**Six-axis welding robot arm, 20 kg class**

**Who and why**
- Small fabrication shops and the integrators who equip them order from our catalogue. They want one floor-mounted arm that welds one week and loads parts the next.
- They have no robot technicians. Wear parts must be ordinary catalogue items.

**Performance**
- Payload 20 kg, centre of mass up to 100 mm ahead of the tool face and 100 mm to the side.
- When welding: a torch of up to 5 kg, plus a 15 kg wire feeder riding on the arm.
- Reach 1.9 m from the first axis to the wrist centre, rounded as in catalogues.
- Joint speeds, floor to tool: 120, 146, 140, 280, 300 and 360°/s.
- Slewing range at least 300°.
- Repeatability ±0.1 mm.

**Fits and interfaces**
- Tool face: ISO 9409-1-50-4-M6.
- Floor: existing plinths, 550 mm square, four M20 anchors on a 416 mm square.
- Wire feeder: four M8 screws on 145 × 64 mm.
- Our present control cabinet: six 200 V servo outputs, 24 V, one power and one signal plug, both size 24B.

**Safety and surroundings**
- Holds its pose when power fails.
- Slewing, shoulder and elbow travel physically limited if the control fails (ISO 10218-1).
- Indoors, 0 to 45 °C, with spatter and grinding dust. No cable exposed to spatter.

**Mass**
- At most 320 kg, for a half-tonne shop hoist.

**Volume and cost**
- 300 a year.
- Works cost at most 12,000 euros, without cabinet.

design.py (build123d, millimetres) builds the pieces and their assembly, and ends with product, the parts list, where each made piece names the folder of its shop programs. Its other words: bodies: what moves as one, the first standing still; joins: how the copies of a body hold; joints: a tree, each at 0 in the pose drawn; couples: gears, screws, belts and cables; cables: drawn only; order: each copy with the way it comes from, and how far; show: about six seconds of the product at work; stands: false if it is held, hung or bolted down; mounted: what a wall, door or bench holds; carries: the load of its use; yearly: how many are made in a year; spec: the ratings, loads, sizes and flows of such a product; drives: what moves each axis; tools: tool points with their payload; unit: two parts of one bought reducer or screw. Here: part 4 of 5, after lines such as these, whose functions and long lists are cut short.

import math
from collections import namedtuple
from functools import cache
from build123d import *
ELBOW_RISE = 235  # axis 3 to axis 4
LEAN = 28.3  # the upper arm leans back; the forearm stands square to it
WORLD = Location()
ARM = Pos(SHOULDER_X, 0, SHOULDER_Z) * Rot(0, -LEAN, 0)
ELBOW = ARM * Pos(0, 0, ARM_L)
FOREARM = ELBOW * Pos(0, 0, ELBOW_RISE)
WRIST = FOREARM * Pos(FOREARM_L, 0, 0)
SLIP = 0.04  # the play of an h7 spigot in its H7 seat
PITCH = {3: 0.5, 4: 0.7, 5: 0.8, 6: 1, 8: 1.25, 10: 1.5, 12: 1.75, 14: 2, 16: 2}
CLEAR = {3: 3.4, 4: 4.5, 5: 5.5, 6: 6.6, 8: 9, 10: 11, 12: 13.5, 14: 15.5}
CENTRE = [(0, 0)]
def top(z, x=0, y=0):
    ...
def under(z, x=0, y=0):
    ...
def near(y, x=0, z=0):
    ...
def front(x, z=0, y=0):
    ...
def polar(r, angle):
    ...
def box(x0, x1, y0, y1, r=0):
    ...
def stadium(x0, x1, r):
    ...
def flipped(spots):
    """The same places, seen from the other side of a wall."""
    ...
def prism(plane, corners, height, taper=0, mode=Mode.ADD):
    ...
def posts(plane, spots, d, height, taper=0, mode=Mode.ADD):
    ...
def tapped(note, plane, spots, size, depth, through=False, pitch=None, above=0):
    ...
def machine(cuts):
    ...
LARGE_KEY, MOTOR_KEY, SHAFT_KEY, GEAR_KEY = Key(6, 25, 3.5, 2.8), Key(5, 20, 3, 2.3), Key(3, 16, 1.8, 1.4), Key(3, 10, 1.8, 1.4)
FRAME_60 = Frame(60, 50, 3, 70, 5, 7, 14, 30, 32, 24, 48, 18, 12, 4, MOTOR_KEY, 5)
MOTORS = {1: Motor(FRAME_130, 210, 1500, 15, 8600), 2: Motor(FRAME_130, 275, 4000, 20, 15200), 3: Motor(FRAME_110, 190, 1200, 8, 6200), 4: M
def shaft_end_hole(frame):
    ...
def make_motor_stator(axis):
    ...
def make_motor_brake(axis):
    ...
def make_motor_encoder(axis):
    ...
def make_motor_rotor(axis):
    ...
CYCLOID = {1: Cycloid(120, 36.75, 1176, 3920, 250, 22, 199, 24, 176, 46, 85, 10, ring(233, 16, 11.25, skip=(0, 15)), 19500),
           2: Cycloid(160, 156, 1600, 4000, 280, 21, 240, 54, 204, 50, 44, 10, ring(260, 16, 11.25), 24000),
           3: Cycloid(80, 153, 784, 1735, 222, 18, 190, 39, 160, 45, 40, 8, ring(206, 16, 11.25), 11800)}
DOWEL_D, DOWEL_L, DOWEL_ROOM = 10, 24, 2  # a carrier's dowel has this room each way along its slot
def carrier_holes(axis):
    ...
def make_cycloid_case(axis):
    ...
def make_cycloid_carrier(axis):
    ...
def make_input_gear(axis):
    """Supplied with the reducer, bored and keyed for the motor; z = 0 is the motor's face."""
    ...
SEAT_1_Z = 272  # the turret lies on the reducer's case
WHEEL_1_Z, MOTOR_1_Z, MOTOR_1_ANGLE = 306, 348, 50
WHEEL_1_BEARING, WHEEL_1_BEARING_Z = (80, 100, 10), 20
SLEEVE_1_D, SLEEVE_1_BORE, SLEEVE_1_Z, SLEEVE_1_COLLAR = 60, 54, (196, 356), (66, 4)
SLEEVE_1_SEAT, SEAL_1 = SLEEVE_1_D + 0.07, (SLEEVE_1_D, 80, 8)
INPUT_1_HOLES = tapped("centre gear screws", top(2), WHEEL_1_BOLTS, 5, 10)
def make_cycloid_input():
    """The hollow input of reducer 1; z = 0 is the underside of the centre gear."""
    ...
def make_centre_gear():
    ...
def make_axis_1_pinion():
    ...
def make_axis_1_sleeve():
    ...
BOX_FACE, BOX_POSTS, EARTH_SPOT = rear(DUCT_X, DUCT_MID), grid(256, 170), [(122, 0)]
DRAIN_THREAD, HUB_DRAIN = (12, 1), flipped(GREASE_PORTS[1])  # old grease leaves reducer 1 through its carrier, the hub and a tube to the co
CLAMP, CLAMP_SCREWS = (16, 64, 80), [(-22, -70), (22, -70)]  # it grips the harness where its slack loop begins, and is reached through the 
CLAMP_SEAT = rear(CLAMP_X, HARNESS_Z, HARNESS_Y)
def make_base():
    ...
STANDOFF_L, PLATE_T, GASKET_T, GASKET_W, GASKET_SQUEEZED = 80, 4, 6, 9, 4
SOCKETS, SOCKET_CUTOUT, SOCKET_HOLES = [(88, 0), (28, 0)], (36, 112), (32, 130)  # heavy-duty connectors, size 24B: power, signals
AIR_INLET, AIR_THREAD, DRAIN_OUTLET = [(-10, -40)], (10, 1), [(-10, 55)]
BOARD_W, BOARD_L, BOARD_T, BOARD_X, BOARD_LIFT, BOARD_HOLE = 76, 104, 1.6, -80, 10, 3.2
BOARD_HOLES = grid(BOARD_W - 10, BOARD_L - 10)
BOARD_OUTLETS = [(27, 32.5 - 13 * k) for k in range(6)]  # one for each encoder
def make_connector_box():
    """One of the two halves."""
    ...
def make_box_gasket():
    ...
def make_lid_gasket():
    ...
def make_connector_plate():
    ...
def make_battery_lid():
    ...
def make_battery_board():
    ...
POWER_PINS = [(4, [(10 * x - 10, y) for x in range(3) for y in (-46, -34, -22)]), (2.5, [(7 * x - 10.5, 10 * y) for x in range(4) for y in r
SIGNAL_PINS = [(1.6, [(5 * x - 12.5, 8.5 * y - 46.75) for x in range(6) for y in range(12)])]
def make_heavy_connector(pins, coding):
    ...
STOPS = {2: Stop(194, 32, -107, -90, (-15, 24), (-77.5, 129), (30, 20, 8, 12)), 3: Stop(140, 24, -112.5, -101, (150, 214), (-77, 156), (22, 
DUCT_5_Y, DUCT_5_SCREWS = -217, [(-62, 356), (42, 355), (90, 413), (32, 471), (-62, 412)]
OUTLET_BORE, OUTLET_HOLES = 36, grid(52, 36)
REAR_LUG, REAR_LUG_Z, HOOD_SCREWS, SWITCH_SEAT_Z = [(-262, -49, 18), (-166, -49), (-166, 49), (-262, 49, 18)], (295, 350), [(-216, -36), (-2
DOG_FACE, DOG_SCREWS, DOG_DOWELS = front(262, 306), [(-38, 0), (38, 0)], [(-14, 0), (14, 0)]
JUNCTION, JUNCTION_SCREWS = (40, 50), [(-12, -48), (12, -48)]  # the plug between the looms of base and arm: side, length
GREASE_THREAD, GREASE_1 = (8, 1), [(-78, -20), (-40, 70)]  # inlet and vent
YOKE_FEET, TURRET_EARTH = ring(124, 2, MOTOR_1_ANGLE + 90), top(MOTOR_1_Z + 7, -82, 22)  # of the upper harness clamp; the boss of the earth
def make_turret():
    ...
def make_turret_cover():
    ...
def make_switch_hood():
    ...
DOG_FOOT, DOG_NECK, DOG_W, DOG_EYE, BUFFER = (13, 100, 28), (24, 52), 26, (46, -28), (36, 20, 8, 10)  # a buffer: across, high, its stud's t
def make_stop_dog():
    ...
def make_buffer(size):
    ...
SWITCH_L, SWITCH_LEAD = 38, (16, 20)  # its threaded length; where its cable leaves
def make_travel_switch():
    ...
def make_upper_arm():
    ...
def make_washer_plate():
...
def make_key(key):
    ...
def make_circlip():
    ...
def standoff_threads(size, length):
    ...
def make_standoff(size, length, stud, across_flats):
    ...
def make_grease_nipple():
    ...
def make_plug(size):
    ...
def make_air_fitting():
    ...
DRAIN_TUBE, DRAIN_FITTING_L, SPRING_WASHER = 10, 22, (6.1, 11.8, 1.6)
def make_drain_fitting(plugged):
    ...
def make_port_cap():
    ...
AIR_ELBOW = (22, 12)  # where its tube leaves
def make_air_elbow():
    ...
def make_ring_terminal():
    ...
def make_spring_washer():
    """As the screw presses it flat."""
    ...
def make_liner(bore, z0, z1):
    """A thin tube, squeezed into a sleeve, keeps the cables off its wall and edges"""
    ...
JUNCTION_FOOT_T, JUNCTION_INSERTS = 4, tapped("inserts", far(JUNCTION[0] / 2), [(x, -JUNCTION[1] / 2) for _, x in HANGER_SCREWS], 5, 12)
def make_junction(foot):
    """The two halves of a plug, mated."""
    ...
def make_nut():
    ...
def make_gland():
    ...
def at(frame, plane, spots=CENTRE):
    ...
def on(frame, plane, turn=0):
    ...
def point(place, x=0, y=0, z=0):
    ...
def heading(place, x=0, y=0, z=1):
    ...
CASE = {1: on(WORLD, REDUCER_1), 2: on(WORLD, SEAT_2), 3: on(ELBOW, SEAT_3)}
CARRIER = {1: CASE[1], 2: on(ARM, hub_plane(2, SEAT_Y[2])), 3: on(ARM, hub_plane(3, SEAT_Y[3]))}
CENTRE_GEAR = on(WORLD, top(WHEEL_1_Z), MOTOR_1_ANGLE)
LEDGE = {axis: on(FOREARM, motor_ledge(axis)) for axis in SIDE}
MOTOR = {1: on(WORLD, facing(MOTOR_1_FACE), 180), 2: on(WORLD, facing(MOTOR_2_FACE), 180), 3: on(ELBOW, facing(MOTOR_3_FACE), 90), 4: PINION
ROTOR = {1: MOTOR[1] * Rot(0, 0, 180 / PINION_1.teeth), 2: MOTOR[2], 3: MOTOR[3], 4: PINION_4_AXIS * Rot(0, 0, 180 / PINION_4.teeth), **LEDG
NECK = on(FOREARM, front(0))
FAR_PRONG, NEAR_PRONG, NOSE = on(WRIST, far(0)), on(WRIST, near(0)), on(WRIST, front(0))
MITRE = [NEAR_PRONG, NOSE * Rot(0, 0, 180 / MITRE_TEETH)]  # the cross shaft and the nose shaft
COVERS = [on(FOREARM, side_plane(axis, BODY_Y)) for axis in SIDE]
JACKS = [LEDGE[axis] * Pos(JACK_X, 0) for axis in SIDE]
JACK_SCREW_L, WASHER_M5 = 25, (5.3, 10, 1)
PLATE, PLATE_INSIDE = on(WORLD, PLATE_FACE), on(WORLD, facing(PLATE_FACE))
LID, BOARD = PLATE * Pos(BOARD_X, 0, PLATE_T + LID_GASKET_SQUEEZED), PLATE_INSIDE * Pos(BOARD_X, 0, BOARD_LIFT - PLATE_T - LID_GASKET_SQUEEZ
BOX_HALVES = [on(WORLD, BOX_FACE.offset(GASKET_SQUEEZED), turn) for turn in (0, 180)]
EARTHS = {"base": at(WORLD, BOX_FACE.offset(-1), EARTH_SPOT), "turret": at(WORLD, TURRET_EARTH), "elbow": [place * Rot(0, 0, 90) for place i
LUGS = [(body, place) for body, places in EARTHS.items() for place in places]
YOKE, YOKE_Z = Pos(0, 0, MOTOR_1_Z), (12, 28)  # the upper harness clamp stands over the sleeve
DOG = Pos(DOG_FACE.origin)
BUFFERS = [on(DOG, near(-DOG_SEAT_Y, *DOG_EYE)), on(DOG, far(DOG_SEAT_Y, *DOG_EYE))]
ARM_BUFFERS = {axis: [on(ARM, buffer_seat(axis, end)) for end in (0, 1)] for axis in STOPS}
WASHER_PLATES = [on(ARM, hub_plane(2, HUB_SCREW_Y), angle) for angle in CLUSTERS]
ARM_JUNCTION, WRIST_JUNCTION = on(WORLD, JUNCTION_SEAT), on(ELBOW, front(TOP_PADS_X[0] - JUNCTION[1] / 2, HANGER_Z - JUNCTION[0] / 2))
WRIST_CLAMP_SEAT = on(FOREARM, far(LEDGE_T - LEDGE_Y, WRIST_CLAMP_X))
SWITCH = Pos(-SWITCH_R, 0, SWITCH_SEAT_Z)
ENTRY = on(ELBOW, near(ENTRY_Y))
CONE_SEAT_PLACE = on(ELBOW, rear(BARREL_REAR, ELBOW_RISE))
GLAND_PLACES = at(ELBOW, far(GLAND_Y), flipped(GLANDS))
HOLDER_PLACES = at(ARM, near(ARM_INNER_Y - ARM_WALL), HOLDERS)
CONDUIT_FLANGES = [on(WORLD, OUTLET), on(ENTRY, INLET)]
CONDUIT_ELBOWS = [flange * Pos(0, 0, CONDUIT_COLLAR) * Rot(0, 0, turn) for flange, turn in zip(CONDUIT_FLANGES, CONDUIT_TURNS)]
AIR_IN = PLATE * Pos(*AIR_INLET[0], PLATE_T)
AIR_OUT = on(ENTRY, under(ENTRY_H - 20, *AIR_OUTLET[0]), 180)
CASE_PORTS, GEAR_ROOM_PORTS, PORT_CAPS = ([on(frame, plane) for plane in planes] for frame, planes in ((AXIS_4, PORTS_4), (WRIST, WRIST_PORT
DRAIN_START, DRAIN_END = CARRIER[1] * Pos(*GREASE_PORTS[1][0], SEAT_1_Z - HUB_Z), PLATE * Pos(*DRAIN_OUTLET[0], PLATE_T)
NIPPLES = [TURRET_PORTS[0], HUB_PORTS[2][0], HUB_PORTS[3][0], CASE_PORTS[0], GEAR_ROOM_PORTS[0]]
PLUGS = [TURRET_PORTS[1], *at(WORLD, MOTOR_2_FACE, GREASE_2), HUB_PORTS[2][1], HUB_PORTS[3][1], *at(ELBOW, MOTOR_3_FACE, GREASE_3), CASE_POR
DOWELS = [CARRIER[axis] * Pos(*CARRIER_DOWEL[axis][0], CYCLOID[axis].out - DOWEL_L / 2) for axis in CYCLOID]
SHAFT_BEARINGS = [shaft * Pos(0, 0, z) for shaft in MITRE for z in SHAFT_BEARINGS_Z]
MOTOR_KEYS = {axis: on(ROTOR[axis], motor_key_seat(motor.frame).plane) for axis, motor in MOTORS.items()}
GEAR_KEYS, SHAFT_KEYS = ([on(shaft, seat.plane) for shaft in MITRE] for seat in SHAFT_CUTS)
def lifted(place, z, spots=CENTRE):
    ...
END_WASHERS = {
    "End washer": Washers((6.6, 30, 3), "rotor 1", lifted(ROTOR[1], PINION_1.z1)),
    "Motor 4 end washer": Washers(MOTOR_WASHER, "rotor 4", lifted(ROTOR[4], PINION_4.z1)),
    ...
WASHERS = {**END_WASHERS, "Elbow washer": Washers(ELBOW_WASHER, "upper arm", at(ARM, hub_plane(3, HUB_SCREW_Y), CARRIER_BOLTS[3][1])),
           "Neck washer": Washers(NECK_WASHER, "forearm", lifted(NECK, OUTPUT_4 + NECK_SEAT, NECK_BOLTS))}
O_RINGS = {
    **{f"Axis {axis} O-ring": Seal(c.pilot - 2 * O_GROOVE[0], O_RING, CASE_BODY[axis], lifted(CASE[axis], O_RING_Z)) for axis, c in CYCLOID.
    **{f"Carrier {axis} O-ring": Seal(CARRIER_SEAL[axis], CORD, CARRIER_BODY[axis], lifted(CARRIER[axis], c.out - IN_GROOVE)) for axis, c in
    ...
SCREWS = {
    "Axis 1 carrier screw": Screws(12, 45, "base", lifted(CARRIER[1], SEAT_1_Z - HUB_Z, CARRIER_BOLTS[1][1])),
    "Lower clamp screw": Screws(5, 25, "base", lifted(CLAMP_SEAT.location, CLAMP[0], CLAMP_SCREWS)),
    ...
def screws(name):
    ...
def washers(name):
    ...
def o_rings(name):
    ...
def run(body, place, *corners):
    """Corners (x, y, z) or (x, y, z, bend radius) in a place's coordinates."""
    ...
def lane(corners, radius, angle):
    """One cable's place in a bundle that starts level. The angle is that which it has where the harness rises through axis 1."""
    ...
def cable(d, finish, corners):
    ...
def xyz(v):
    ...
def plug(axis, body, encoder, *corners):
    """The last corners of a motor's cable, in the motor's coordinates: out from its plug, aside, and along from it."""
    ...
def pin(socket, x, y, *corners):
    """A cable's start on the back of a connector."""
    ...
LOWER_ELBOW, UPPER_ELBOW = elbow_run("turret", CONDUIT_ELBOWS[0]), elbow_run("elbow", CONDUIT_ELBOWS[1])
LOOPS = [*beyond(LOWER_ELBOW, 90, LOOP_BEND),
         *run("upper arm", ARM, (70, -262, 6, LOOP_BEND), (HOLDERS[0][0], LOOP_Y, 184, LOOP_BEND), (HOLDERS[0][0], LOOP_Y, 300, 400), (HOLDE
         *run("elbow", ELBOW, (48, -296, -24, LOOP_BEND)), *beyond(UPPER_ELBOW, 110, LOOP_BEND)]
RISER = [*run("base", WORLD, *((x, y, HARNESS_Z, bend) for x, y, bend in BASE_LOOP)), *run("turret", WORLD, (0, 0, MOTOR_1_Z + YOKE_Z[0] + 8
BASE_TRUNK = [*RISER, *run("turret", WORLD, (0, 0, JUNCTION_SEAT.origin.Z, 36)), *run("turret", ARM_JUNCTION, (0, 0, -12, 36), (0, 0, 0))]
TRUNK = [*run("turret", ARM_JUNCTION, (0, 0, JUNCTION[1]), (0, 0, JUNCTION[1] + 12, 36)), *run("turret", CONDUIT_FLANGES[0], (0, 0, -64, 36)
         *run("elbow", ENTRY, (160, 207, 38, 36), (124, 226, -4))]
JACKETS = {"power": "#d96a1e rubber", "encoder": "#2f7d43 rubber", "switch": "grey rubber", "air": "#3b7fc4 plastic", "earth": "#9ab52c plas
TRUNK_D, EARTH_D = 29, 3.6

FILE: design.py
TURRET_LANES = [(9, (20, -20)), (6, (20, 15)), (11, (20.3, 75)), (6, (20, 120)), (4.5, (20, 180)), (EARTH_D, (20, 150))]
WRIST_LANES = [(6.5, (6.5, 45)), (6, (6.5, 135)), (6.5, (6.5, 225)), (6, (6.5, 315)), (EARTH_D, (10.5, 90))]  # in the sleeve of axis 4
TURN_X = -180  # where the wrist loom turns back


def cable_holes(plane, lanes, depth):
    for d, place in lanes:
        posts(plane, [polar(*place)], d + 0.2, depth, mode=Mode.SUBTRACT)


def make_lower_clamp():
    thick, width, height = CLAMP
    with BuildPart() as clamp:
        prism(top(0), box(-width / 2, width / 2, -height, width / 2, 3), thick)
        cable_holes(Plane((0, 0, thick), (-1, 0, 0), (0, 0, -1)), [(TRUNK_D, (0, 0)), *TURRET_LANES], thick)
        posts(top(0), CLAMP_SCREWS, CLEAR[5], thick, mode=Mode.SUBTRACT)
    return clamp.part


def make_upper_clamp():
    low, high = YOKE_Z
    with BuildPart() as clamp:
        posts(top(low), CENTRE, 66, high - low)
        prism(Plane((0, 0, low), YOKE_FEET[0], (0, 0, 1)), stadium(-math.hypot(*YOKE_FEET[0]), math.hypot(*YOKE_FEET[0]), 9), high - low)
        posts(top(0), YOKE_FEET, 16, low)
        cable_holes(top(low), [(TRUNK_D, (0, 0)), *TURRET_LANES], high - low)
        posts(top(0), YOKE_FEET, CLEAR[5], high, mode=Mode.SUBTRACT)
    return clamp.part


WRIST_CLAMP_INSERTS = tapped("inserts", under(0), WRIST_CLAMP_SCREWS, 5, 12)


def make_wrist_clamp():
    (thick, width), eye = WRIST_CLAMP, LEDGE_Y - LEDGE_T
    with BuildPart() as clamp:
        prism(top(0), box(-thick / 2, thick / 2, -width / 2, width / 2, 2), eye + width / 2)
        cable_holes(Plane((-thick / 2, 0, eye), (0, 0, 1), (1, 0, 0)), WRIST_LANES, thick)
        machine([WRIST_CLAMP_INSERTS])
    return clamp.part


def to_junction(number, *corners):
    """On from the entry block, to the plug in the barrel."""
    y, z = polar(*WRIST_LANES[number][1])
    return [*run("elbow", ELBOW, *corners), *run("elbow", WRIST_JUNCTION, (y, -z, JUNCTION[1] + 34 - y), (y, -z, JUNCTION[1]))]


def wrist_cable(number, *corners):
    """From that plug back into the cone, and forward through the sleeve of axis 4 and the clamp."""
    (y, z), rise = polar(*WRIST_LANES[number][1]), HANGER_Z - JUNCTION[0] / 2 - ELBOW_RISE
    return [*run("elbow", WRIST_JUNCTION, (y, -z, 0)), *run("elbow", FOREARM, (TURN_X + z, y, rise - z, rise / 2 - z - 0.5), (TURN_X + z, y, z, rise / 2 - z - 0.5), (CASE_REAR - 8, y, z)),
            *run("forearm", FOREARM, (OUTPUT_4, y, z), (WRIST_CLAMP_X, y, z), *((x, y + aside, z + up) for x, aside, up in corners))]


def lug(body, *corners, number=0):
    """The last corners of an earth lead, in its lug's coordinates."""
    return run(body, EARTHS[body][number], *corners, (0, 22, 3))


def gland_cable(number):
    x, z = GLANDS[number]
    return [*run("elbow", ELBOW, (x + 6, -45, z + 17), (x, 22, z + 17)), *run("elbow", GLAND_PLACES[number], (0, 0, -42), (0, 0, 58))]


def from_box(kind, route, place):
    """A cable's way from the connector plate, along its place in the bundle."""
    x, y = polar(*place)
    return [*(run("base", AIR_IN, (0, 0, -6), (0, 0, -30)) if kind == "air" else pin(0 if kind in ("power", "earth") else 1, -x / 2, 2 * y)), *lane(route, *place)]


TURRET_CABLES = [  # each one's kind, and its own way on from the upper clamp
    ("power", [*run("turret", WORLD, (18, -7, 440), (120, -45, 447)), *plug(1, "turret", 0, (42, 0, 0))]),
    ("encoder", [*run("turret", WORLD, (19, 5, 480), (50, -25, 525), (130, -35, 535)), *plug(1, "turret", 1, (30, 0, 0))]),
    ("power", [*run("turret", WORLD, (5, 20, 598), (85, 167, 598)), *plug(2, "turret", 0, (50, 0, 0))]),
    ("encoder", [*run("turret", WORLD, (-10, 17, 585), (80, 125, 628), (100, 259, 628)), *plug(2, "turret", 1, (35, 0, 0))]),
    ("switch", [*run("turret", WORLD, (-20, 0, 395), (-90, 0, 395)), *run("turret", SWITCH, (60, 0, SWITCH_LEAD[1]), (SWITCH_LEAD[0], 0, SWITCH_LEAD[1]))]),
    ("earth", [*run("turret", WORLD, (*polar(*TURRET_LANES[5][1]), 404)), *lug("turret", (0, 38, 49), (0, 38, 3))]),
]
ARM_CABLES = [  # kind, diameter, place in the trunk, and its own way on from the entry block
    ("power", 8, (0, 0), [*gland_cable(0), *run("elbow", ELBOW, (6, 162, 160)), *plug(3, "elbow", 0, (30, 0, 0))]),
    ("encoder", 6, (9.5, 0), [*gland_cable(1), *plug(3, "elbow", 1, (50, 0, 0))]),
    ("power", 6.5, (9.5, 45), plug(4, "elbow", 0, (22, -60, 20), (24, 0, 0))),
    ("encoder", 6, (9.5, 90), plug(4, "elbow", 1, (12, -70, 50), (22, -40, 0), (22, 0, 0))),
    ("power", 6.5, (9.5, 135), to_junction(0)), ("encoder", 6, (9.5, 180), to_junction(1)), ("power", 6.5, (9.5, 225), to_junction(2)), ("encoder", 6, (9.5, 270), to_junction(3)),
    ("air", 6, (9.5, 315), [*run("elbow", ELBOW, (100, -56, 224), (104, -52, 273)), *run("elbow", AIR_OUT, (72, 0, AIR_ELBOW[1]), (AIR_ELBOW[0], 0, AIR_ELBOW[1]))]),
    ("earth", EARTH_D, (12.5, 247.5), lug("elbow", (8, 50, 26), (0, 44, 3))),
]
WRIST_CABLES = [  # kind, and its way from the plug in the barrel
    ("power", wrist_cable(0, (428, 0, 0)) + plug(5, "forearm", 0, (13, 0, 0))),
    ("encoder", wrist_cable(1, (428, 0, 0)) + plug(5, "forearm", 1, (13, 0, 0))),
    ("power", wrist_cable(2, (430, 0, 0), (462, -12, -43), (545, -26, -43)) + plug(6, "forearm", 0, (30, 0, 0))),
    ("encoder", wrist_cable(3, (430, 0, 0), (462, 12, -43), (545, 22, -43)) + plug(6, "forearm", 1, (30, 0, 0))),
    ("earth", wrist_cable(4, (428, 0, 0)) + lug("forearm", (0, 36, -54), (0, 36, 3))),
]
CABLES = [
    cable(CONDUIT_D, "black rubber", [LOWER_ELBOW[-1], *LOOPS, UPPER_ELBOW[-1]]),
    *(cable(d, JACKETS[kind], from_box(kind, RISER, place) + rest) for (d, place), (kind, rest) in zip(TURRET_LANES, TURRET_CABLES)),
    *(cable(d, JACKETS[kind], from_box(kind, BASE_TRUNK, place)) for kind, d, place, _ in ARM_CABLES),
    *(cable(d, JACKETS[kind], lane(TRUNK, *place)[:-1 if kind == "earth" else None] + rest) for kind, d, place, rest in ARM_CABLES),
    *(cable(d, JACKETS[kind], corners) for (d, _), (kind, corners) in zip(WRIST_LANES, WRIST_CABLES)),
    cable(EARTH_D, JACKETS["earth"], [*pin(0, 12, 46, (12, 46, -36)), *lug("base", (0, 48, 30), (0, 48, 3))]),
    cable(EARTH_D, JACKETS["earth"], [*lug("elbow", (0, 62, 3), number=1)[::-1], *to_junction(4)]),
    cable(DRAIN_TUBE, "white plastic", [*run("base", DRAIN_START, (0, 0, DRAIN_FITTING_L), (0, 0, 120)), *run("base", DRAIN_END, (0, 0, -80), (0, 0, -7))]),
    *(cable(2.4, "red plastic", [*run("base", BOARD, (x, y, BOARD_T + 8), (x, y, 40), (x + 40, y, 40)), *pin(1, -14, 12 * k - 30, (-14, 12 * k - 30, -30))[::-1]]) for k, (x, y) in enumerate(flipped(BOARD_OUTLETS))),
]


if __name__ == "__main__":
    assembly = Compound(children=[
        WORLD * make_base(),  # Base-1
        WORLD * make_axis_1_sleeve(),  # Axis 1 sleeve-1
        WORLD * make_liner(SLEEVE_1_BORE, *SLEEVE_1_Z),  # Axis 1 liner-1
        DRAIN_START * make_drain_fitting(False),  # Drain fitting-1
        DRAIN_END * make_drain_fitting(True),  # Drain outlet-1
        CLAMP_SEAT.location * make_lower_clamp(),  # Lower harness clamp-1
        YOKE * make_upper_clamp(),  # Upper harness clamp-1

        *[place * make_connector_box() for place in BOX_HALVES],  # Connector box
        BOX_FACE.location * make_box_gasket(),  # Box gasket-1
        *[place * make_standoff(6, STANDOFF_L, 10, 10) for place in at(WORLD, BOX_FACE, BOX_POSTS)],  # Box standoff
        *[place * make_ring_terminal() for _, place in LUGS],  # Earth terminal
        *[place * Pos(0, 0, 1) * make_spring_washer() for _, place in LUGS],  # Spring washer
        PLATE * make_connector_plate(),  # Connector plate-1
        PLATE * Pos(*SOCKETS[0], PLATE_T) * make_heavy_connector(POWER_PINS, 1),  # Power connector-1
        PLATE * Pos(*SOCKETS[1], PLATE_T) * make_heavy_connector(SIGNAL_PINS, -1),  # Signal connector-1
        AIR_IN * make_air_fitting(),  # Air inlet-1
        LID * make_battery_lid(),  # Battery lid-1
        PLATE * Pos(BOARD_X, 0, PLATE_T) * make_lid_gasket(),  # Lid gasket-1
        *[place * make_standoff(3, BOARD_LIFT, PLATE_T, 5.5) for place in lifted(BOARD, -BOARD_LIFT, BOARD_HOLES)],  # Board standoff
        BOARD * make_battery_board(),  # Battery board-1
        WORLD * make_turret(),  # Turret-1
        CASE[1] * make_cycloid_case(1),  # Reducer 1 case-1
        CARRIER[1] * make_cycloid_carrier(1),  # Reducer 1 carrier-1
        CENTRE_GEAR * make_cycloid_input(),  # Reducer 1 input-1
        CENTRE_GEAR * make_centre_gear(),  # Centre gear-1
        CENTRE_GEAR * Pos(0, 0, WHEEL_1_BEARING_Z) * make_thin_bearing_ring(WHEEL_1_BEARING, True),  # Centre bearing inner ring-1
        CENTRE_GEAR * Pos(0, 0, WHEEL_1_BEARING_Z) * make_thin_bearing_ring(WHEEL_1_BEARING, False),  # Centre bearing outer ring-1
        under(MOTOR_1_Z).location * make_lip_seal(SEAL_1),  # Axis 1 lip seal-1
        ROTOR[1] * make_axis_1_pinion(),  # Axis 1 pinion-1
        DOG * make_stop_dog(),  # Stop dog-1
        *[place * make_dowel(DOWEL_D, DOWEL_L) for place in at(WORLD, DOG_FACE.offset(-DOWEL_L / 2), DOG_DOWELS)],  # Dog dowel
        *[place * make_buffer(BUFFER) for place in BUFFERS],  # Buffer
        SWITCH * make_travel_switch(),  # Travel switch-1
        Pos(0, 0, REAR_LUG_Z[1]) * make_switch_hood(),  # Switch hood-1
        near(DUCT_5_Y).location * make_turret_cover(),  # Turret cover-1
        ARM_JUNCTION * make_junction(True),  # Arm loom plug-1
        CONDUIT_FLANGES[0] * make_conduit_flange(OUTLET_HOLES),  # Lower conduit flange-1
        *[place * make_conduit_elbow() for place in CONDUIT_ELBOWS],  # Conduit elbow
        CASE[2] * make_cycloid_case(2),  # Reducer 2 case-1
        CARRIER[2] * make_cycloid_carrier(2),  # Reducer 2 carrier-1
        ROTOR[2] * make_input_gear(2),  # Reducer 2 input-1
        CASE[3] * make_cycloid_case(3),  # Reducer 3 case-1
        CARRIER[3] * make_cycloid_carrier(3),  # Reducer 3 carrier-1
        ROTOR[3] * make_input_gear(3),  # Reducer 3 input-1
        ARM * make_upper_arm(),  # Upper arm-1
        *[place * make_washer_plate() for place in WASHER_PLATES],  # Washer plate
        *[place * make_buffer(STOPS[2].buffer) for place in ARM_BUFFERS[2]],  # Shoulder buffer
        *[place * make_buffer(STOPS[3].buffer) for place in ARM_BUFFERS[3]],  # Elbow buffer
        *[place * make_conduit_holder() for place in HOLDER_PLACES],  # Conduit holder
        ELBOW * make_elbow_housing(),  # Elbow housing-1
        CONE_SEAT_PLACE * make_rear_cone(),  # Rear cone-1
        ENTRY * make_entry_block(),  # Entry block-1
        CONDUIT_FLANGES[1] * make_conduit_flange(INLET_HOLES),  # Upper conduit flange-1
        AIR_OUT * make_air_elbow(),  # Air elbow-1
        ENTRY * Pos(*AIR_OUTLET[0], ENTRY_H - 3) * make_plug(AIR_THREAD[0]),  # Air plug-1
        *[place * make_gland() for place in GLAND_PLACES],  # Gland
        AXIS_4 * make_gear_case(),  # Gear case-1
        AXIS_4 * Pos(*polar(CASE_PIN_R, CASE_DOWEL_ANGLE), BARREL_FRONT - AXIS_4_DOWEL[1] / 2) * Rot(0, 0, CASE_DOWEL_ANGLE) * make_diamond_pin(*AXIS_4_DOWEL),  # Gear case dowel-1
        *[place * make_port_cap() for place in PORT_CAPS],  # Port cap
        WRIST_JUNCTION * make_junction(False),  # Wrist loom plug-1
        ROTOR[4] * make_axis_4_pinion(),  # Axis 4 pinion-1
        AXIS_4 * make_axis_4_gear(),  # Axis 4 gear-1
        AXIS_4 * make_wave_4_housing(),  # Reducer 4 housing-1
        AXIS_4 * make_wave_4_input(),  # Reducer 4 input-1
        NECK * make_wave_4_output(),  # Reducer 4 output-1
        AXIS_4 * Pos(0, 0, CASE_REAR) * make_lip_seal(SEAL_4),  # Axis 4 lip seal-1
        NECK * make_axis_4_sleeve(),  # Axis 4 sleeve-1
        NECK * make_liner(SLEEVE_4_BORE, CASE_REAR - 5, OUTPUT_4 + SLEEVE_4_COLLAR[1]),  # Axis 4 liner-1
        WRIST_CLAMP_SEAT * make_wrist_clamp(),  # Wrist harness clamp-1
        on(NECK, SLEEVE_4_CUTS[0].plane) * Pos(*COLLAR_PIN_SPOT[0], -COLLAR_PIN[1] / 2) * make_dowel(*COLLAR_PIN),  # Sleeve pin-1
        NECK * Pos(*NECK_DOWEL[0], OUTPUT_4 + NECK_DOWEL_GRIP) * Rot(180, 0, -90) * make_diamond_pin(*AXIS_4_DOWEL),  # Neck dowel-1
        FOREARM * make_forearm(),  # Forearm-1
        *[place * make_forearm_cover() for place in COVERS],  # Forearm cover
        *[place * make_motor_plate() for place in LEDGE.values()],  # Motor plate
        *[place * make_washer(*WASHER_M5) for ledge in LEDGE.values() for place in lifted(ledge, MOTOR_PLATE_T, PLATE_SCREWS)],  # Plate washer
        *[place * make_jack_bar() for place in JACKS],  # Jack bar
        *[on(place, front(JACK_BAR[0] / 2, JACK_BAR[2] / 2)) * make_nut() for place in JACKS],  # Jack nut
        *[ROTOR[axis] * make_keyed_pulley(FRAME_60.shaft, MOTOR_KEY, FRAME_60.shoulder, BELT_Z, False) for axis in SIDE],  # Motor pulley
        FAR_PRONG * make_input_pulley(),  # Reducer pulley-1
        MITRE[0] * make_keyed_pulley(MITRE_BORE, SHAFT_KEY, SHAFT_SHOULDER, BELT_Y[6], True),  # Wrist pulley-1
        LEDGE[5] * Pos(0, 0, BELT_Z) * make_belt(5),  # Axis 5 belt-1
        LEDGE[6] * Pos(0, 0, BELT_Z) * make_belt(6),  # Axis 6 belt-1
        FAR_PRONG * make_wave_5_housing(),  # Reducer 5 housing-1
        FAR_PRONG * make_wave_5_input(),  # Reducer 5 input-1
        FAR_PRONG * make_wave_5_output(),  # Reducer 5 output-1
        WRIST * make_wrist_housing(),  # Wrist housing-1
        FAR_PRONG * Pos(*OUTPUT_5_DOWEL[0], OUTPUT_5_Y - WRIST_DOWEL_GRIP) * make_diamond_pin(*SMALL_DOWEL),  # Wrist dowel-1
        NOSE * Pos(*TOOL_DOWEL[0], OUTPUT_6_X + WRIST_DOWEL_GRIP) * Rot(180, 0, 90) * make_diamond_pin(*SMALL_DOWEL),  # Flange dowel-1
        NEAR_PRONG * make_trunnion(),  # Trunnion-1
        NEAR_PRONG * make_bearing_cap(),  # Bearing cap-1
        NEAR_PRONG * Pos(0, 0, SHAFT_OUTER_Z - SUPPORT_BEARING[2]) * make_thin_bearing_ring(SUPPORT_BEARING, True),  # Support bearing inner ring-1
        NEAR_PRONG * Pos(0, 0, SHAFT_OUTER_Z - SUPPORT_BEARING[2]) * make_thin_bearing_ring(SUPPORT_BEARING, False),  # Support bearing outer ring-1
        NOSE * make_bearing_carrier(),  # Bearing carrier-1
        *[place * make_mitre_shaft() for place in MITRE],  # Mitre shaft
        *[place * make_mitre_gear() for place in MITRE],  # Mitre gear
        *[place * Pos(0, 0, MITRE_BACK) * make_washer(*SHIM) for place in MITRE],  # Shim
        *[place * make_key(GEAR_KEY) for place in GEAR_KEYS],  # Gear key
        *[place * make_key(SHAFT_KEY) for place in SHAFT_KEYS],  # Shaft key
        *[on(place, under(SHAFT_SEAL_Z)) * make_lip_seal(SHAFT_SEAL) for place in MITRE],  # Shaft lip seal
        *[place * make_bearing_ring(SHAFT_BEARING, True) for place in SHAFT_BEARINGS],  # Shaft bearing inner ring
        *[place * make_bearing_ring(SHAFT_BEARING, False) for place in SHAFT_BEARINGS],  # Shaft bearing outer ring
        *[place * Pos(0, 0, SHAFT_OUTER_Z) * make_washer(*END_SHIM) for place in MITRE],  # End shim
        *[place * Pos(0, 0, CIRCLIP_Z) * make_circlip() for place in MITRE],  # Circlip
        NOSE * make_wave_6_housing(),  # Reducer 6 housing-1
        MITRE[1] * make_wave_6_input(),  # Reducer 6 input-1
        NOSE * make_wave_6_output(),  # Reducer 6 output-1
        NOSE * Pos(0, 0, OUTPUT_6_FLOOR) * make_plug(GREASE_THREAD[0]),  # Reducer 6 plug-1
        NOSE * make_tool_flange(),  # Tool flange-1
        MOTOR[1] * make_motor_stator(1),  # Motor 1 stator-1
        MOTOR[1] * make_motor_brake(1),  # Motor 1 brake-1
        MOTOR[1] * make_motor_encoder(1),  # Motor 1 encoder-1
        ROTOR[1] * make_motor_rotor(1),  # Motor 1 rotor-1
        MOTOR[2] * make_motor_stator(2),  # Motor 2 stator-1
        MOTOR[2] * make_motor_brake(2),  # Motor 2 brake-1
        MOTOR[2] * make_motor_encoder(2),  # Motor 2 encoder-1
        ROTOR[2] * make_motor_rotor(2),  # Motor 2 rotor-1
        MOTOR[3] * make_motor_stator(3),  # Motor 3 stator-1
        MOTOR[3] * make_motor_brake(3),  # Motor 3 brake-1
        MOTOR[3] * make_motor_encoder(3),  # Motor 3 encoder-1
        ROTOR[3] * make_motor_rotor(3),  # Motor 3 rotor-1
        MOTOR[4] * make_motor_stator(4),  # Motor 4 stator-1
        MOTOR[4] * make_motor_brake(4),  # Motor 4 brake-1
        MOTOR[4] * make_motor_encoder(4),  # Motor 4 encoder-1
        ROTOR[4] * make_motor_rotor(4),  # Motor 4 rotor-1
        MOTOR[5] * make_motor_stator(5),  # Motor 5 stator-1
        MOTOR[5] * make_motor_brake(5),  # Motor 5 brake-1
        MOTOR[5] * make_motor_encoder(5),  # Motor 5 encoder-1
        ROTOR[5] * make_motor_rotor(5),  # Motor 5 rotor-1
        MOTOR[6] * make_motor_stator(6),  # Motor 6 stator-1
        MOTOR[6] * make_motor_brake(6),  # Motor 6 brake-1
        MOTOR[6] * make_motor_encoder(6),  # Motor 6 encoder-1
        ROTOR[6] * make_motor_rotor(6),  # Motor 6 rotor-1
        *[MOTOR_KEYS[axis] * make_key(LARGE_KEY) for axis in CYCLOID],  # Key
        *[MOTOR_KEYS[axis] * make_key(MOTOR_KEY) for axis in (4, 5, 6)],  # Motor key
        *[place * make_dowel(DOWEL_D, DOWEL_L) for place in DOWELS],  # Carrier dowel
        *[place * make_grease_nipple() for place in NIPPLES],  # Grease nipple
        *[place * make_plug(GREASE_THREAD[0]) for place in PLUGS],  # Grease plug
        *o_rings("Axis 1 O-ring"),  # Axis 1 O-ring
        *o_rings("Axis 2 O-ring"),  # Axis 2 O-ring
        *o_rings("Axis 3 O-ring"),  # Axis 3 O-ring
        *o_rings("Carrier 1 O-ring"),  # Carrier 1 O-ring
        *o_rings("Carrier 2 O-ring"),  # Carrier 2 O-ring
        *o_rings("Carrier 3 O-ring"),  # Carrier 3 O-ring
        *o_rings("Motor 1 O-ring"),  # Motor 1 O-ring
        *o_rings("Motor 2 O-ring"),  # Motor 2 O-ring
        *o_rings("Motor 3 O-ring"),  # Motor 3 O-ring
        *o_rings("Port O-ring"),  # Port O-ring
        *o_rings("Axis 4 O-ring"),  # Axis 4 O-ring
        *o_rings("Drain O-ring"),  # Drain O-ring
        *o_rings("Collar O-ring"),  # Collar O-ring
        *o_rings("Nose O-ring"),  # Nose O-ring
        *o_rings("Nose bore O-ring"),  # Nose bore O-ring
        *washers("End washer"),  # End washer
        *washers("Motor 4 end washer"),  # Motor 4 end washer
        *washers("Motor 5 end washer"),  # Motor 5 end washer
        *washers("Motor 6 end washer"),  # Motor 6 end washer
        *washers("Cross pulley washer"),  # Cross pulley washer
        *washers("Cross gear washer"),  # Cross gear washer
        *washers("Nose gear washer"),  # Nose gear washer
        *washers("Elbow washer"),  # Elbow washer
        *washers("Neck washer"),  # Neck washer
        *screws("Axis 1 carrier screw"),  # Axis 1 carrier screw
        *screws("Lower clamp screw"),  # Lower clamp screw
        *screws("Connector plate screw"),  # Connector plate screw
        *screws("Connector screw"),  # Connector screw
        *screws("Board screw"),  # Board screw
        *screws("Battery lid screw"),  # Battery lid screw
        *screws("Base earth screw"),  # Base earth screw
        *screws("Turret earth screw"),  # Turret earth screw
        *screws("Elbow earth screw"),  # Elbow earth screw
        *screws("Forearm earth screw"),  # Forearm earth screw
        *screws("Upper clamp screw"),  # Upper clamp screw
        *screws("Axis 1 case screw"),  # Axis 1 case screw
        *screws("Centre gear screw"),  # Centre gear screw
        *screws("Motor 1 screw"),  # Motor 1 screw
        *screws("Motor 1 end screw"),  # Motor 1 end screw
        *screws("Dog screw"),  # Dog screw
        *screws("Arm loom plug screw"),  # Arm loom plug screw
        *screws("Hood screw"),  # Hood screw
        *screws("Turret cover screw"),  # Turret cover screw
        *screws("Lower flange screw"),  # Lower flange screw
        *screws("Axis 2 case screw"),  # Axis 2 case screw
        *screws("Motor 2 screw"),  # Motor 2 screw
        *screws("Motor 2 end screw"),  # Motor 2 end screw
        *screws("Shoulder screw"),  # Shoulder screw
        *screws("Elbow screw"),  # Elbow screw
        *screws("Holder screw"),  # Holder screw
        *screws("Axis 3 case screw"),  # Axis 3 case screw
        *screws("Motor 3 screw"),  # Motor 3 screw
        *screws("Motor 3 end screw"),  # Motor 3 end screw
        *screws("Entry block screw"),  # Entry block screw
        *screws("Upper flange screw"),  # Upper flange screw
        *screws("Cone screw"),  # Cone screw
        *screws("Gear case screw"),  # Gear case screw
        *screws("Reducer 4 screw"),  # Reducer 4 screw
        *screws("Wrist loom plug screw"),  # Wrist loom plug screw
        *screws("Motor 4 screw"),  # Motor 4 screw
        *screws("Motor 4 end screw"),  # Motor 4 end screw
        *screws("Axis 4 gear screw"),  # Axis 4 gear screw
        *screws("Neck screw"),  # Neck screw
        *screws("Wrist clamp screw"),  # Wrist clamp screw
        *screws("Motor 5 screw"),  # Motor 5 screw
        *screws("Motor plate 5 screw"),  # Motor plate 5 screw
        *screws("Jack bar 5 screw"),  # Jack bar 5 screw
        *screws("Belt 5 jack screw"),  # Belt 5 jack screw
        *screws("Motor 5 end screw"),  # Motor 5 end screw
        *screws("Belt cover 5 screw"),  # Belt cover 5 screw
        *screws("Motor 6 screw"),  # Motor 6 screw
        *screws("Motor plate 6 screw"),  # Motor plate 6 screw
        *screws("Jack bar 6 screw"),  # Jack bar 6 screw
        *screws("Belt 6 jack screw"),  # Belt 6 jack screw
        *screws("Motor 6 end screw"),  # Motor 6 end screw
        *screws("Belt cover 6 screw"),  # Belt cover 6 screw
        *screws("Reducer 5 screw"),  # Reducer 5 screw
        *screws("Cap screw"),  # Cap screw
        *screws("Reducer pulley screw"),  # Reducer pulley screw
        *screws("Cross pulley screw"),  # Cross pulley screw
        *screws("Cross gear screw"),  # Cross gear screw
        *screws("Nose gear screw"),  # Nose gear screw
        *screws("Wrist screw"),  # Wrist screw
        *screws("Trunnion screw"),  # Trunnion screw
        *screws("Reducer 6 screw"),  # Reducer 6 screw
        *screws("Reducer 6 end screw"),  # Reducer 6 end screw
        *screws("Tool flange screw"),  # Tool flange screw
    ])


# ---------------------------------------------------------------- product
ORANGE, BLACK, GREY = "#d9733f paint", "black paint", "dark grey paint"
# The foundry heat-treats A356 to T6 before it is machined, which the grade's name leaves out
A356, AL_6061, C45, GEAR_STEEL, SHEET, S235, EPDM = "aluminium A356", "aluminium 6061-T6", "steel C45", "case-hardening steel 16MnCr5", "steel DC01", "mild steel S235", "rubber EPDM"
# The ranges are the controller's limits, from the pose as drawn. Buffers land 0.5 to 6 degrees beyond them on axes 1 to 3; the wrist axes have the controller's limits only.
# From 150 degrees on, the cam holds the travel switch, and axis 1 may turn at 30 degrees a second; if it is faster, the brakes stop it within 17 degrees, before the dog lands.
RANGES = {1: (-170, 170), 2: (LEAN - 77, LEAN + 128), 3: (-150, 75), 4: (-180, 180), 5: (-120, 120), 6: (-360, 360)}
RATINGS = {1: (560, 1690, 120), 2: (1600, 3790, 146), 3: (490, 1480, 140), 4: (95, 285, 280), 5: (63, 137, 300), 6: (34, 74, 360)}  # N m rated and peak, degrees a second
WAVE_RATIO = {4: 50, 5: 80, 6: 80}
PAYLOAD = 20


def made(name, material, finish):
    return {name: {"folder": name.lower().replace(" ", "_"), "material": material, "finish": finish}}


def bought(name, what, material="steel", finish="steel", grams=None, threads=(), **more):
    return {name: {"bought": what, "material": material, "finish": finish, **({"grams": round(grams)} if grams else {}), **({"threads": list(threads)} if threads else {}), **more}}


def female(*features):
    return [{"male": False, "d": f.d, "pitch": f.pitch, "from": xyz(f.plane.from_local_coords((*spot, 0))), "to": xyz(f.plane.from_local_coords((*spot, -f.depth)))} for f in features for spot in f.spots]


def male(d, pitch, length):
    return [{"male": True, "d": d, "pitch": pitch, "from": [0, 0, 0], "to": [0, 0, -length]}]


def bearing(name, what):
    return {f"{name} {ring} ring": {"bought": what, **({} if what.startswith("BEARING") else {"material": "bearing steel 100Cr6", "finish": "steel"})} for ring in ("inner", "outer")}


def motor(axis):
    frame, _, watts, brake, grams = MOTORS[axis]
    what = f"AC servo motor {axis}, {frame.side} flange, 200 V {watts} W, 3000 rpm rated and 5000 at most, with keyway, shaft seal, 24 V brake of {brake} N m and 17-bit absolute encoder"
    return {**bought(f"Motor {axis} stator", what, "aluminium", BLACK, 0.55 * grams), **bought(f"Motor {axis} brake", what, "steel", BLACK, 0.17 * grams), **bought(f"Motor {axis} encoder", what, "PBT-GF30", "black plastic", 0.03 * grams),
            **bought(f"Motor {axis} rotor", what, grams=0.25 * grams, threads=female(shaft_end_hole(frame)))}


def cycloid(axis):
    c = CYCLOID[axis]
    what = f"two-stage cycloidal reducer size {c.size}, {'hollow, ' if axis == 1 else ''}{c.ratio} to 1, {c.rated} N m, with output seal and main bearings for a tilting moment of {c.moment} N m, twice that in an emergency stop"
    return {**bought(f"Reducer {axis} case", what, finish="blackened steel", grams=0.36 * c.grams), **bought(f"Reducer {axis} carrier", what, grams=0.62 * c.grams, threads=female(carrier_holes(axis))),
            **bought(f"Reducer {axis} input", what, grams=(0.04 if axis == 1 else 0.02) * c.grams, threads=female(INPUT_1_HOLES) if axis == 1 else ())}


def strain_wave(axis, size, grams, output, into=()):
    what = f"strain wave reducer unit size {size}, {WAVE_RATIO[axis]} to 1, sealed, with crossed roller bearing{' and a hollow input in bearings of its own' if into else ''}"
    return {**bought(f"Reducer {axis} housing", what, finish="blackened steel", grams=0.55 * grams), **bought(f"Reducer {axis} output", what, finish="blackened steel", grams=0.3 * grams, threads=female(*output)),
            **bought(f"Reducer {axis} input", what, grams=0.15 * grams, threads=female(*into))}


def one(*names):
    return [f"{name}-1" for name in names]


def some(name, *numbers):
    return [f"{name}-{number}" for number in numbers]


def every(name, count=None):
    return some(name, *range(1, (count or len((SCREWS | WASHERS | O_RINGS)[name].places)) + 1))


def stator(axis):
    return one(f"Motor {axis} stator", f"Motor {axis} brake", f"Motor {axis} encoder")


def whole_motor(axis):
    return stator(axis) + one(f"Motor {axis} rotor")


def reducer(axis):
    return one(*(f"Reducer {axis} {part}" for part in (("case", "carrier", "input") if axis in CYCLOID else ("housing", "output", "input"))))


def rings(name, number=1):
    return [f"{name} inner ring-{number}", f"{name} outer ring-{number}"]


def hinge(name, parent, child, place, axis=None, span=None):
    return {"name": name, "type": "hinge", "on": parent, "moves": child, "at": xyz(point(place)), "axis": xyz(axis or heading(place)), **({"range": list(span)} if span else {})}


def put(copies, place=None, travel=0):
    """The copies come in along the place's z; from behind it if the travel is negative."""
    return {"put": copies, **({"from": xyz(heading(place) * math.copysign(1, travel)), "travel": abs(travel)} if place else {})}


def drive(name, room=0):
    return put(every(name), SCREWS[name].places[0], SCREWS[name].length + 4 + room)


def group(name, *steps):
    return {"group": name, "steps": list(steps)}


def key(axis):
    return f"Key-{axis}" if axis in CYCLOID else f"Motor key-{axis - 3}"


def keyed_motor(axis):
    return [put(whole_motor(axis)), put([key(axis)], MOTOR_KEYS[axis], 80), *([put(one(f"Motor {axis} O-ring"), MOTOR[axis], 60)] if axis in CYCLOID else [])]


def end_screw(washer, screw):
    return [put(one(washer), WASHERS[washer].places[0], 5), drive(screw)]


def sealed_reducer(axis):
    ports = some("Port O-ring", 2 * axis - 3, 2 * axis - 2) if axis > 1 else one("Drain O-ring")
    return [put(reducer(axis)), put(one(f"Axis {axis} O-ring"), CASE[axis], -70), put(one(f"Carrier {axis} O-ring") + ports, CASE[axis], 6), put(some("Carrier dowel", axis), CASE[axis], 20)]


def lugs(body, name="Earth terminal"):
    return [f"{name}-{number}" for number, (on_body, _) in enumerate(LUGS, 1) if on_body == body]


def earth(body, travel):
    return [put(lugs(body), EARTHS[body][0], travel), put(lugs(body, "Spring washer"), EARTHS[body][0], travel), drive(f"{body.capitalize()} earth screw", travel)]


def buffers(name, places):
    return [put([f"{name}-{number}"], place, 16) for number, place in enumerate(places, 1)]


def at_neck(name, lift):
    """Three at a time, they come in sideways between the ribs."""
    return [{"put": some(name, *range(3 * k + 1, 3 * k + 4)), "path": [xyz(heading(NECK) * lift), xyz(heading(NECK, *polar(70, 90 * k + 45), 0))]} for k in range(4)]


def mitre_shaft(number, housing, name):
    shaft = MITRE[number - 1]
    return [put(one(housing)), put(rings("Shaft bearing", 2 * number - 1), shaft, -12), put(some("Shaft lip seal", number), shaft, 55), put(rings("Shaft bearing", 2 * number), shaft, 45), put(some("Mitre shaft", number), shaft, -72),
            put(some("End shim", number), shaft, 36), put(some("Circlip", number), shaft, 36), put(some("Shim", number), shaft, -22), put(some("Gear key", number), GEAR_KEYS[number - 1], 45), put(some("Mitre gear", number), shaft, -22),
            *end_screw(f"{name} gear washer", f"{name} gear screw"), {"put": some("Shaft key", number), "path": [xyz(heading(SHAFT_KEYS[number - 1]) * 4), xyz(heading(shaft) * 30)]}]


def belt_drive(axis, *wrist_pulley):
    n, ledge, jack = axis - 4, LEDGE[axis], SCREWS[f"Belt {axis} jack screw"].places[0]
    return [group(f"motor {axis}", *keyed_motor(axis), put(some("Motor plate", n), ledge, 34), drive(f"Motor {axis} screw", 100), put(some("Motor pulley", n), ledge, 30)),
            group(f"jack {axis}", put(some("Jack bar", n)), put(some("Jack nut", n), jack, 6), drive(f"Belt {axis} jack screw")),
            put([f"@motor {axis}"], ledge, 145), put([f"@jack {axis}"], ledge, 20), drive(f"Jack bar {axis} screw"), *wrist_pulley,
            {"put": one(f"Axis {axis} belt"), "in_place": "wound"},  # it is endless: it is laid on the wrist's pulley and slid onto the motor's, which the end washer then closes, and the jack screw tightens it
            *end_screw(f"Motor {axis} end washer", f"Motor {axis} end screw"),
            put(some("Plate washer", *range(4 * n - 3, 4 * n + 1)), ledge, 10), drive(f"Motor plate {axis} screw"),
            put(some("Forearm cover", n), ledge, 40), drive(f"Belt cover {axis} screw", 30)]


ON_MITRE_SHAFT = ("Mitre shaft", "Mitre gear", "Shim", "Gear key", "Shaft key", "End shim", "Circlip")

BODIES = {
    "base": one("Base"),
    "turret": [*one("Turret", "Reducer 1 case", "Upper harness clamp", "Centre bearing outer ring", "Axis 1 lip seal", "Stop dog", "Travel switch", "Switch hood", "Turret cover", "Arm loom plug", "Lower conduit flange", "Conduit elbow",
                    "Reducer 2 case", "Grease nipple"), *every("Buffer", 2), *every("Dog dowel", 2), *stator(1), *stator(2), *some("Grease plug", 1, 2)],
    "upper arm": [*one("Upper arm", "Reducer 2 carrier", "Reducer 3 carrier"), *every("Conduit holder", 2), *every("Washer plate", 3), *every("Shoulder buffer", 2), *every("Elbow buffer", 2),
                  *some("Carrier dowel", 2, 3), *some("Grease nipple", 2, 3), *some("Grease plug", 3, 4)],
    "elbow": [*one("Elbow housing", "Reducer 3 case", "Rear cone", "Entry block", "Upper conduit flange", "Air elbow", "Air plug", "Gear case", "Gear case dowel", "Wrist loom plug",
                   "Reducer 4 housing", "Axis 4 lip seal"), *every("Gland", 2), *every("Port cap", 2), *stator(3), *stator(4), "Grease nipple-4", *some("Grease plug", 5, 6), "Conduit elbow-2"],
    "forearm": [*one("Forearm", "Reducer 4 output", "Axis 4 sleeve", "Sleeve pin", "Axis 4 liner", "Wrist harness clamp", "Neck dowel", "Axis 5 belt", "Axis 6 belt", "Reducer 5 housing", "Bearing cap", "Support bearing outer ring"),
                *stator(5), *stator(6), *every("Forearm cover", 2), *every("Motor plate", 2), *every("Plate washer", 8), *every("Jack bar", 2), *every("Jack nut", 2)],
    "wrist": [*one("Wrist housing", "Reducer 5 output", "Wrist dowel", "Trunnion", "Support bearing inner ring", "Bearing carrier", "Reducer 6 housing"), *every("Shaft bearing outer ring", 4), *every("Shaft lip seal", 2),
              "Grease nipple-5", "Grease plug-7"],
    "flange": one("Tool flange", "Reducer 6 output", "Reducer 6 plug", "Flange dowel"),
    "centre gear": one("Centre gear", "Reducer 1 input", "Centre bearing inner ring"),
    "rotor 1": [*one("Motor 1 rotor", "Axis 1 pinion"), key(1)],
    "rotor 2": [*one("Motor 2 rotor", "Reducer 2 input"), key(2)],
    "rotor 3": [*one("Motor 3 rotor", "Reducer 3 input"), key(3)],
    "rotor 4": [*one("Motor 4 rotor", "Axis 4 pinion"), key(4)],
    "gear 4": one("Axis 4 gear", "Reducer 4 input"),
    "rotor 5": [*one("Motor 5 rotor", "Motor pulley"), key(5)],
    "input 5": one("Reducer 5 input", "Reducer pulley"),
    "rotor 6": ["Motor 6 rotor-1", "Motor pulley-2", key(6)],
    "cross shaft": [*one(*ON_MITRE_SHAFT, "Wrist pulley"), *some("Shaft bearing inner ring", 1, 2)],
    "nose shaft": [*(f"{name}-2" for name in ON_MITRE_SHAFT), "Reducer 6 input-1", *some("Shaft bearing inner ring", 3, 4)],
}
Y_AXIS = (0, 1, 0)

product = {
    "name": "Six-axis welding and handling robot, 20 kg, 1.9 m",
    "yearly": 300,
    "pieces": {
        **made("Base", "cast iron", BLACK), **made("Axis 1 sleeve", C45, "steel"), **made("Connector box", SHEET, BLACK), **made("Connector plate", S235, BLACK), **made("Battery lid", S235, BLACK), **made("Battery board", "FR4", "green plastic"),
        **made("Lid gasket", EPDM, "black rubber"), **made("Washer plate", C45, "blackened steel"),
        **made("Turret", A356, ORANGE), **made("Turret cover", SHEET, ORANGE), **made("Switch hood", A356, ORANGE), **made("Stop dog", "ductile iron", GREY),
        **made("Centre gear", GEAR_STEEL, "steel"), **made("Axis 1 pinion", GEAR_STEEL, "steel"), **made("Upper arm", A356, ORANGE),
        **made("Elbow housing", A356, ORANGE), **made("Rear cone", A356, ORANGE), **made("Entry block", A356, ORANGE), **made("Gear case", AL_6061, ORANGE),
        **made("Axis 4 pinion", GEAR_STEEL, "steel"), **made("Axis 4 gear", GEAR_STEEL, "steel"), **made("Axis 4 sleeve", C45, "steel"),
        **made("Forearm", A356, ORANGE), **made("Forearm cover", A356, ORANGE), **made("Motor plate", AL_6061, "aluminium"), **made("Jack bar", AL_6061, "aluminium"),
        **made("Wrist housing", A356, ORANGE), **made("Trunnion", C45, "steel"), **made("Bearing cap", AL_6061, "aluminium"), **made("Bearing carrier", AL_6061, "aluminium"),
        **made("Mitre shaft", C45, "steel"), **made("Tool flange", C45, "blackened steel"),
        **{name: piece for axis in MOTORS for name, piece in motor(axis).items()},
        **{name: piece for axis in CYCLOID for name, piece in cycloid(axis).items()},
        **strain_wave(4, 40, 5400, [OUTPUT_4_HOLES], [INPUT_4_HOLES]), **strain_wave(5, 25, 1440, [OUTPUT_5_HOLES], [INPUT_5_HOLES]), **strain_wave(6, 20, 980, [OUTPUT_6_HOLES, OUTPUT_6_PORT]),
        **bearing("Centre bearing", "thin section bearing 80 x 100 x 10, radial, 13 kN"), **bearing("Support bearing", "thin section bearing 50 x 65 x 7, radial, sealed, 6.1 kN"),
        **bearing("Shaft bearing", "BEARING 6001"),  # sealed, 2RS, which the standard name leaves out
        **{name: piece for place, size in (("Axis 1", SEAL_1), ("Axis 4", SEAL_4), ("Shaft", SHAFT_SEAL)) for name, piece in bought(f"{place} lip seal", "rotary shaft seal {} x {} x {}, type A, nbr".format(*size), "rubber NBR", "black rubber").items()},
        **{name: piece for axis, teeth in BELT_TEETH.items() for name, piece in
           bought(f"Axis {axis} belt", f"timing belt round-tooth {BELT_PITCH} mm, {BELT_W} wide, endless, {teeth * BELT_PITCH} long, {teeth} teeth", "rubber CR", "black rubber", flexible=True).items()},
        **{name: piece for place, kind in (("Motor", f"with one flange, bore {FRAME_60.shaft} with keyway"), ("Wrist", f"flanged, bore {MITRE_BORE} with keyway"), ("Reducer", f"flanged, with a pilot of {INPUT_5_D} and six screw holes"))
           for name, piece in bought(f"{place} pulley", f"timing pulley HTD 5M, {PULLEY_TEETH} teeth, {BELT_W} mm belt, {kind}", "aluminium", "aluminium").items()},
        **bought("Mitre gear", f"spiral mitre gear of a lapped pair, module {MITRE_MODULE}, {MITRE_TEETH} teeth, bore {MITRE_BORE} with keyway, hardened"), **bought("Shim", "shim ring {} x {} x {}, steel, DIN 988".format(*SHIM)),
        **bought("End shim", "precision shim ring {} x {} x {}, steel".format(*END_SHIM)), **bought("Circlip", "shaft circlip DIN 471 12 x 1, groove 11.5 x 1.1", "spring steel", "blackened steel", flexible=True),
        **{name: piece for label, size in (("Key", LARGE_KEY), ("Motor key", MOTOR_KEY), ("Shaft key", SHAFT_KEY), ("Gear key", GEAR_KEY))
           for name, piece in bought(label, f"parallel key DIN6885 A {size.width} x {size.width} x {size.length}, steel C45").items()},
        **{name: piece for label, washer in END_WASHERS.items() for name, piece in bought(label, "shaft end washer {} x {} x {}, steel".format(*washer.size)).items()},
        **bought("Spring washer", "spring lock washer M6, DIN 127 B, {} x {} x {}".format(*SPRING_WASHER), "spring steel", "zinc steel"),
        **bought("Box standoff", f"male-female hexagon standoff M6 x {STANDOFF_L} + 10, 10 across flats, steel", finish="zinc steel", threads=male(6, 1, 10) + female(*standoff_threads(6, STANDOFF_L))),
        **bought("Board standoff", "brass board spacer M3 x 10, with a stud of 4", "brass", "brass", threads=male(3, 0.5, PLATE_T) + female(*standoff_threads(3, BOARD_LIFT))),
        **bought("Power connector", "heavy-duty modular panel connector size 24B, coded A, 500 V, 3 poles of 70 A, 6 of 40 A, 20 of 16 A and earth, IP65", "aluminium", GREY, 380),
        **bought("Signal connector", "heavy-duty panel connector size 24B, coded B, 72 poles and earth, 250 V 10 A, IP65", "aluminium", GREY, 320),
        **bought("Arm loom plug", "modular hybrid plug and socket with clip-in inserts, latched, on a foot: 500 V, 3 poles of 25 A, 17 of 16 A, 24 signals, earth and 6 mm air", "PA6-GF30", "black plastic", 120),
        **bought("Wrist loom plug", "modular plug and socket with clip-in inserts, latched, with two M5 inserts: 500 V, 10 poles of 16 A, 12 signals and earth", "PA6-GF30", "black plastic", 90, female(JUNCTION_INSERTS)),
        **bought("Earth terminal", "insulated earth lug for M6 and 2.5 to 6 mm2, crimped", "copper", "tin"),
        **bought("Air inlet", "push-in pneumatic bulkhead fitting M10x1, 6 mm tube, straight, 10 bar", "brass", "nickel", threads=male(*AIR_THREAD, 6)),
        **bought("Air elbow", "push-in pneumatic fitting M10x1, 6 mm tube, swivel elbow, 10 bar", "brass", "nickel", threads=male(*AIR_THREAD, 6)),
        **bought("Air plug", "screw plug DIN908 M10x1, steel, hexagon socket 5", finish=ORANGE, threads=male(*AIR_THREAD, 8)),
        **{name: piece for label, finish in (("Grease plug", ORANGE), ("Reducer 6 plug", "blackened steel"))
           for name, piece in bought(label, "screw plug DIN908 M8x1, steel, hexagon socket 4", finish=finish, threads=male(*GREASE_THREAD, 8)).items()},
        **bought("Grease nipple", "cone-head lubricating nipple M8x1, hexagon 9", finish="zinc steel", threads=male(*GREASE_THREAD, 5.5)),
        **bought("Drain fitting", f"push-in fitting M12x1, {DRAIN_TUBE} mm tube, straight, for grease", "brass", "nickel", threads=male(*DRAIN_THREAD, 7)),
        **bought("Drain outlet", f"push-in bulkhead fitting M12x1, {DRAIN_TUBE} mm tube, straight, with blanking plug", "brass", "nickel", threads=male(*DRAIN_THREAD, 7)),
        **bought("Port cap", f"push-in sealing cap for a hole of {PORT_CAP_D}", "TPE", "black plastic"),
        **bought("Box gasket", f"self-adhesive closed-cell EPDM foam tape {GASKET_W} x {GASKET_T}, cut to length", "foam", "black rubber"),
        **bought("Gland", "split cable gland M16x1.5, for 5 to 8.5 mm, IP66", "PA6", "black plastic", threads=male(*GLAND_THREAD, 8)),
        **{name: piece for label, size in (("Buffer", BUFFER), ("Shoulder buffer", STOPS[2].buffer), ("Elbow buffer", STOPS[3].buffer))
           for name, piece in bought(label, "polyurethane stop buffer {} x {}, stud M{} x {}".format(*size), "TPU", "#eadfb4 plastic" if label == "Buffer" else "black rubber", threads=male(size[2], PITCH[size[2]], size[3])).items()},
        **bought("Travel switch", "inductive proximity switch M12x1, 4 mm, 24 V, PNP, with angled plug", "brass", "nickel", 40, male(12, 1, SWITCH_L)),
        **bought("Lower conduit flange", "conduit flange M40x1.5, four holes on 52 x 36", "aluminium", ORANGE, threads=female(CONDUIT_THREAD)),
        **bought("Upper conduit flange", "conduit flange M40x1.5, four holes on 56 x 50", "aluminium", BLACK, threads=female(CONDUIT_THREAD)),
        **bought("Conduit elbow", f"swivel conduit elbow {CONDUIT_ANGLE} degrees, M40x1.5, for {CONDUIT_D} mm conduit", "PA6", "black plastic", threads=male(40, 1.5, CONDUIT_COLLAR)),
        # Each clamp is two halves and a rubber insert, which close round the cables; it is drawn shut, as one piece
        **bought("Lower harness clamp", "split cable clamp block with rubber insert, for a bundle of 50 mm", "PA6", "black plastic"),
        **bought("Upper harness clamp", "split cable clamp on two feet, with rubber insert, for a bundle of 50 mm", "PA6", "black plastic"),
        **bought("Wrist harness clamp", "split cable clamp block with rubber insert, for five cables, with two M5 inserts", "PA6", "black plastic", threads=female(WRIST_CLAMP_INSERTS)),
        **{name: piece for axis, bore in ((1, SLEEVE_1_BORE), (4, SLEEVE_4_BORE)) for name, piece in bought(f"Axis {axis} liner", f"thin-walled PTFE liner tube for a bore of {bore}, cut to length", "PTFE", "white plastic", flexible=True).items()},
        **{name: {"bought": f"ORING {seal.bore:g}x{seal.cord}"} for name, seal in O_RINGS.items()},
        **bought("Conduit holder", f"conduit holder for {CONDUIT_D} mm, with two M5 inserts", "PA6", "black plastic", threads=female(HOLDER_INSERTS)),
        **{name: {"bought": "ISO2338 {}x{}".format(*size)} for names, size in ((("Carrier dowel", "Dog dowel"), (DOWEL_D, DOWEL_L)), (("Sleeve pin",), COLLAR_PIN)) for name in names},
        **{name: piece for labels, (d, length) in ((("Neck dowel", "Gear case dowel"), AXIS_4_DOWEL), (("Wrist dowel", "Flange dowel"), SMALL_DOWEL)) for label in labels
           for name, piece in bought(label, f"diamond locating pin {d} x {length}, straight, shank {d} m6, head {d - SLIP:g}, steel, hardened and ground").items()},
        "Plate washer": {"bought": "ISO7089 M5"}, "Neck washer": {"bought": "ISO7089 M6", "finish": "blackened steel"}, "Elbow washer": {"bought": "ISO7089 M14", "finish": "blackened steel"}, "Jack nut": {"bought": "ISO4032 M4"},
        **{name: {"bought": f"{s.standard} M{s.size}x{s.length}", "finish": "zinc steel" if "earth" in name else "blackened steel"} for name, s in SCREWS.items()},
    },
    "bodies": {body: copies + lugs(body) + lugs(body, "Spring washer") + [copy for name, s in (SCREWS | WASHERS | O_RINGS).items() if s.body == body for copy in every(name)] for body, copies in BODIES.items()},
    # The covers, the entry block, motor 4, reducer 5's output and the trunnion are bedded on a film of liquid gasket, which is no piece and holds nothing
    "joins": [[*pair, "press"] for pair in (
        one("Axis 1 sleeve", "Base"), one("Axis 1 lip seal", "Turret"), one("Axis 4 lip seal", "Gear case"), ("Shaft lip seal-1", "Trunnion-1"), ("Shaft lip seal-2", "Bearing carrier-1"),
        one("Neck dowel", "Forearm"), one("Gear case dowel", "Elbow housing"), one("Wrist dowel", "Wrist housing"), one("Flange dowel", "Tool flange"),
        *((f"Carrier dowel-{axis}", f"Reducer {axis} carrier-1") for axis in CYCLOID), *((f"Dog dowel-{n}", "Turret-1") for n in (1, 2)), *((f"Port cap-{n}", "Elbow housing-1") for n in (1, 2)),
        one("Sleeve pin", "Axis 4 sleeve"), one("Axis 1 liner", "Axis 1 sleeve"), one("Axis 4 liner", "Axis 4 sleeve"), one("Centre bearing inner ring", "Centre gear"), one("Support bearing inner ring", "Trunnion"),
        *((f"Shaft bearing outer ring-{n}", "Trunnion-1" if n < 3 else "Bearing carrier-1") for n in range(1, 5)))] + [[f"Circlip-{n}", f"Mitre shaft-{n}", "snap"] for n in (1, 2)]
    + [[f"Connector box-{n}", "Connector plate-1", "weld"] for n in (1, 2)] + [[*every("Connector box", 2), "weld"], [*one("Box gasket", "Base"), "glue"]],
    "joints": [
        hinge("axis 1", "base", "turret", Pos(0, 0, SEAT_1_Z), span=RANGES[1]),
        hinge("axis 2", "turret", "upper arm", CASE[2], Y_AXIS, RANGES[2]),
        hinge("axis 3", "upper arm", "elbow", CASE[3], Y_AXIS, RANGES[3]),
        hinge("axis 4", "elbow", "forearm", NECK * Pos(0, 0, OUTPUT_4), span=RANGES[4]),
        hinge("axis 5", "forearm", "wrist", FAR_PRONG, span=RANGES[5]),
        hinge("axis 6", "wrist", "flange", NOSE * Pos(0, 0, OUTPUT_6_X), span=RANGES[6]),
        hinge("centre gear", "turret", "centre gear", CENTRE_GEAR), hinge("rotor 1", "turret", "rotor 1", ROTOR[1], (0, 0, 1)),
        hinge("rotor 2", "turret", "rotor 2", ROTOR[2], Y_AXIS), hinge("rotor 3", "elbow", "rotor 3", ROTOR[3], Y_AXIS),
        hinge("gear 4", "elbow", "gear 4", AXIS_4 * Pos(0, 0, WHEEL_4.z1)), hinge("rotor 4", "elbow", "rotor 4", ROTOR[4]),
        hinge("input 5", "forearm", "input 5", FAR_PRONG * Pos(0, 0, WAVE_5_Y)), hinge("rotor 5", "forearm", "rotor 5", ROTOR[5]),
        hinge("nose shaft", "wrist", "nose shaft", MITRE[1]), hinge("cross shaft", "wrist", "cross shaft", MITRE[0]), hinge("rotor 6", "forearm", "rotor 6", ROTOR[6]),
    ],
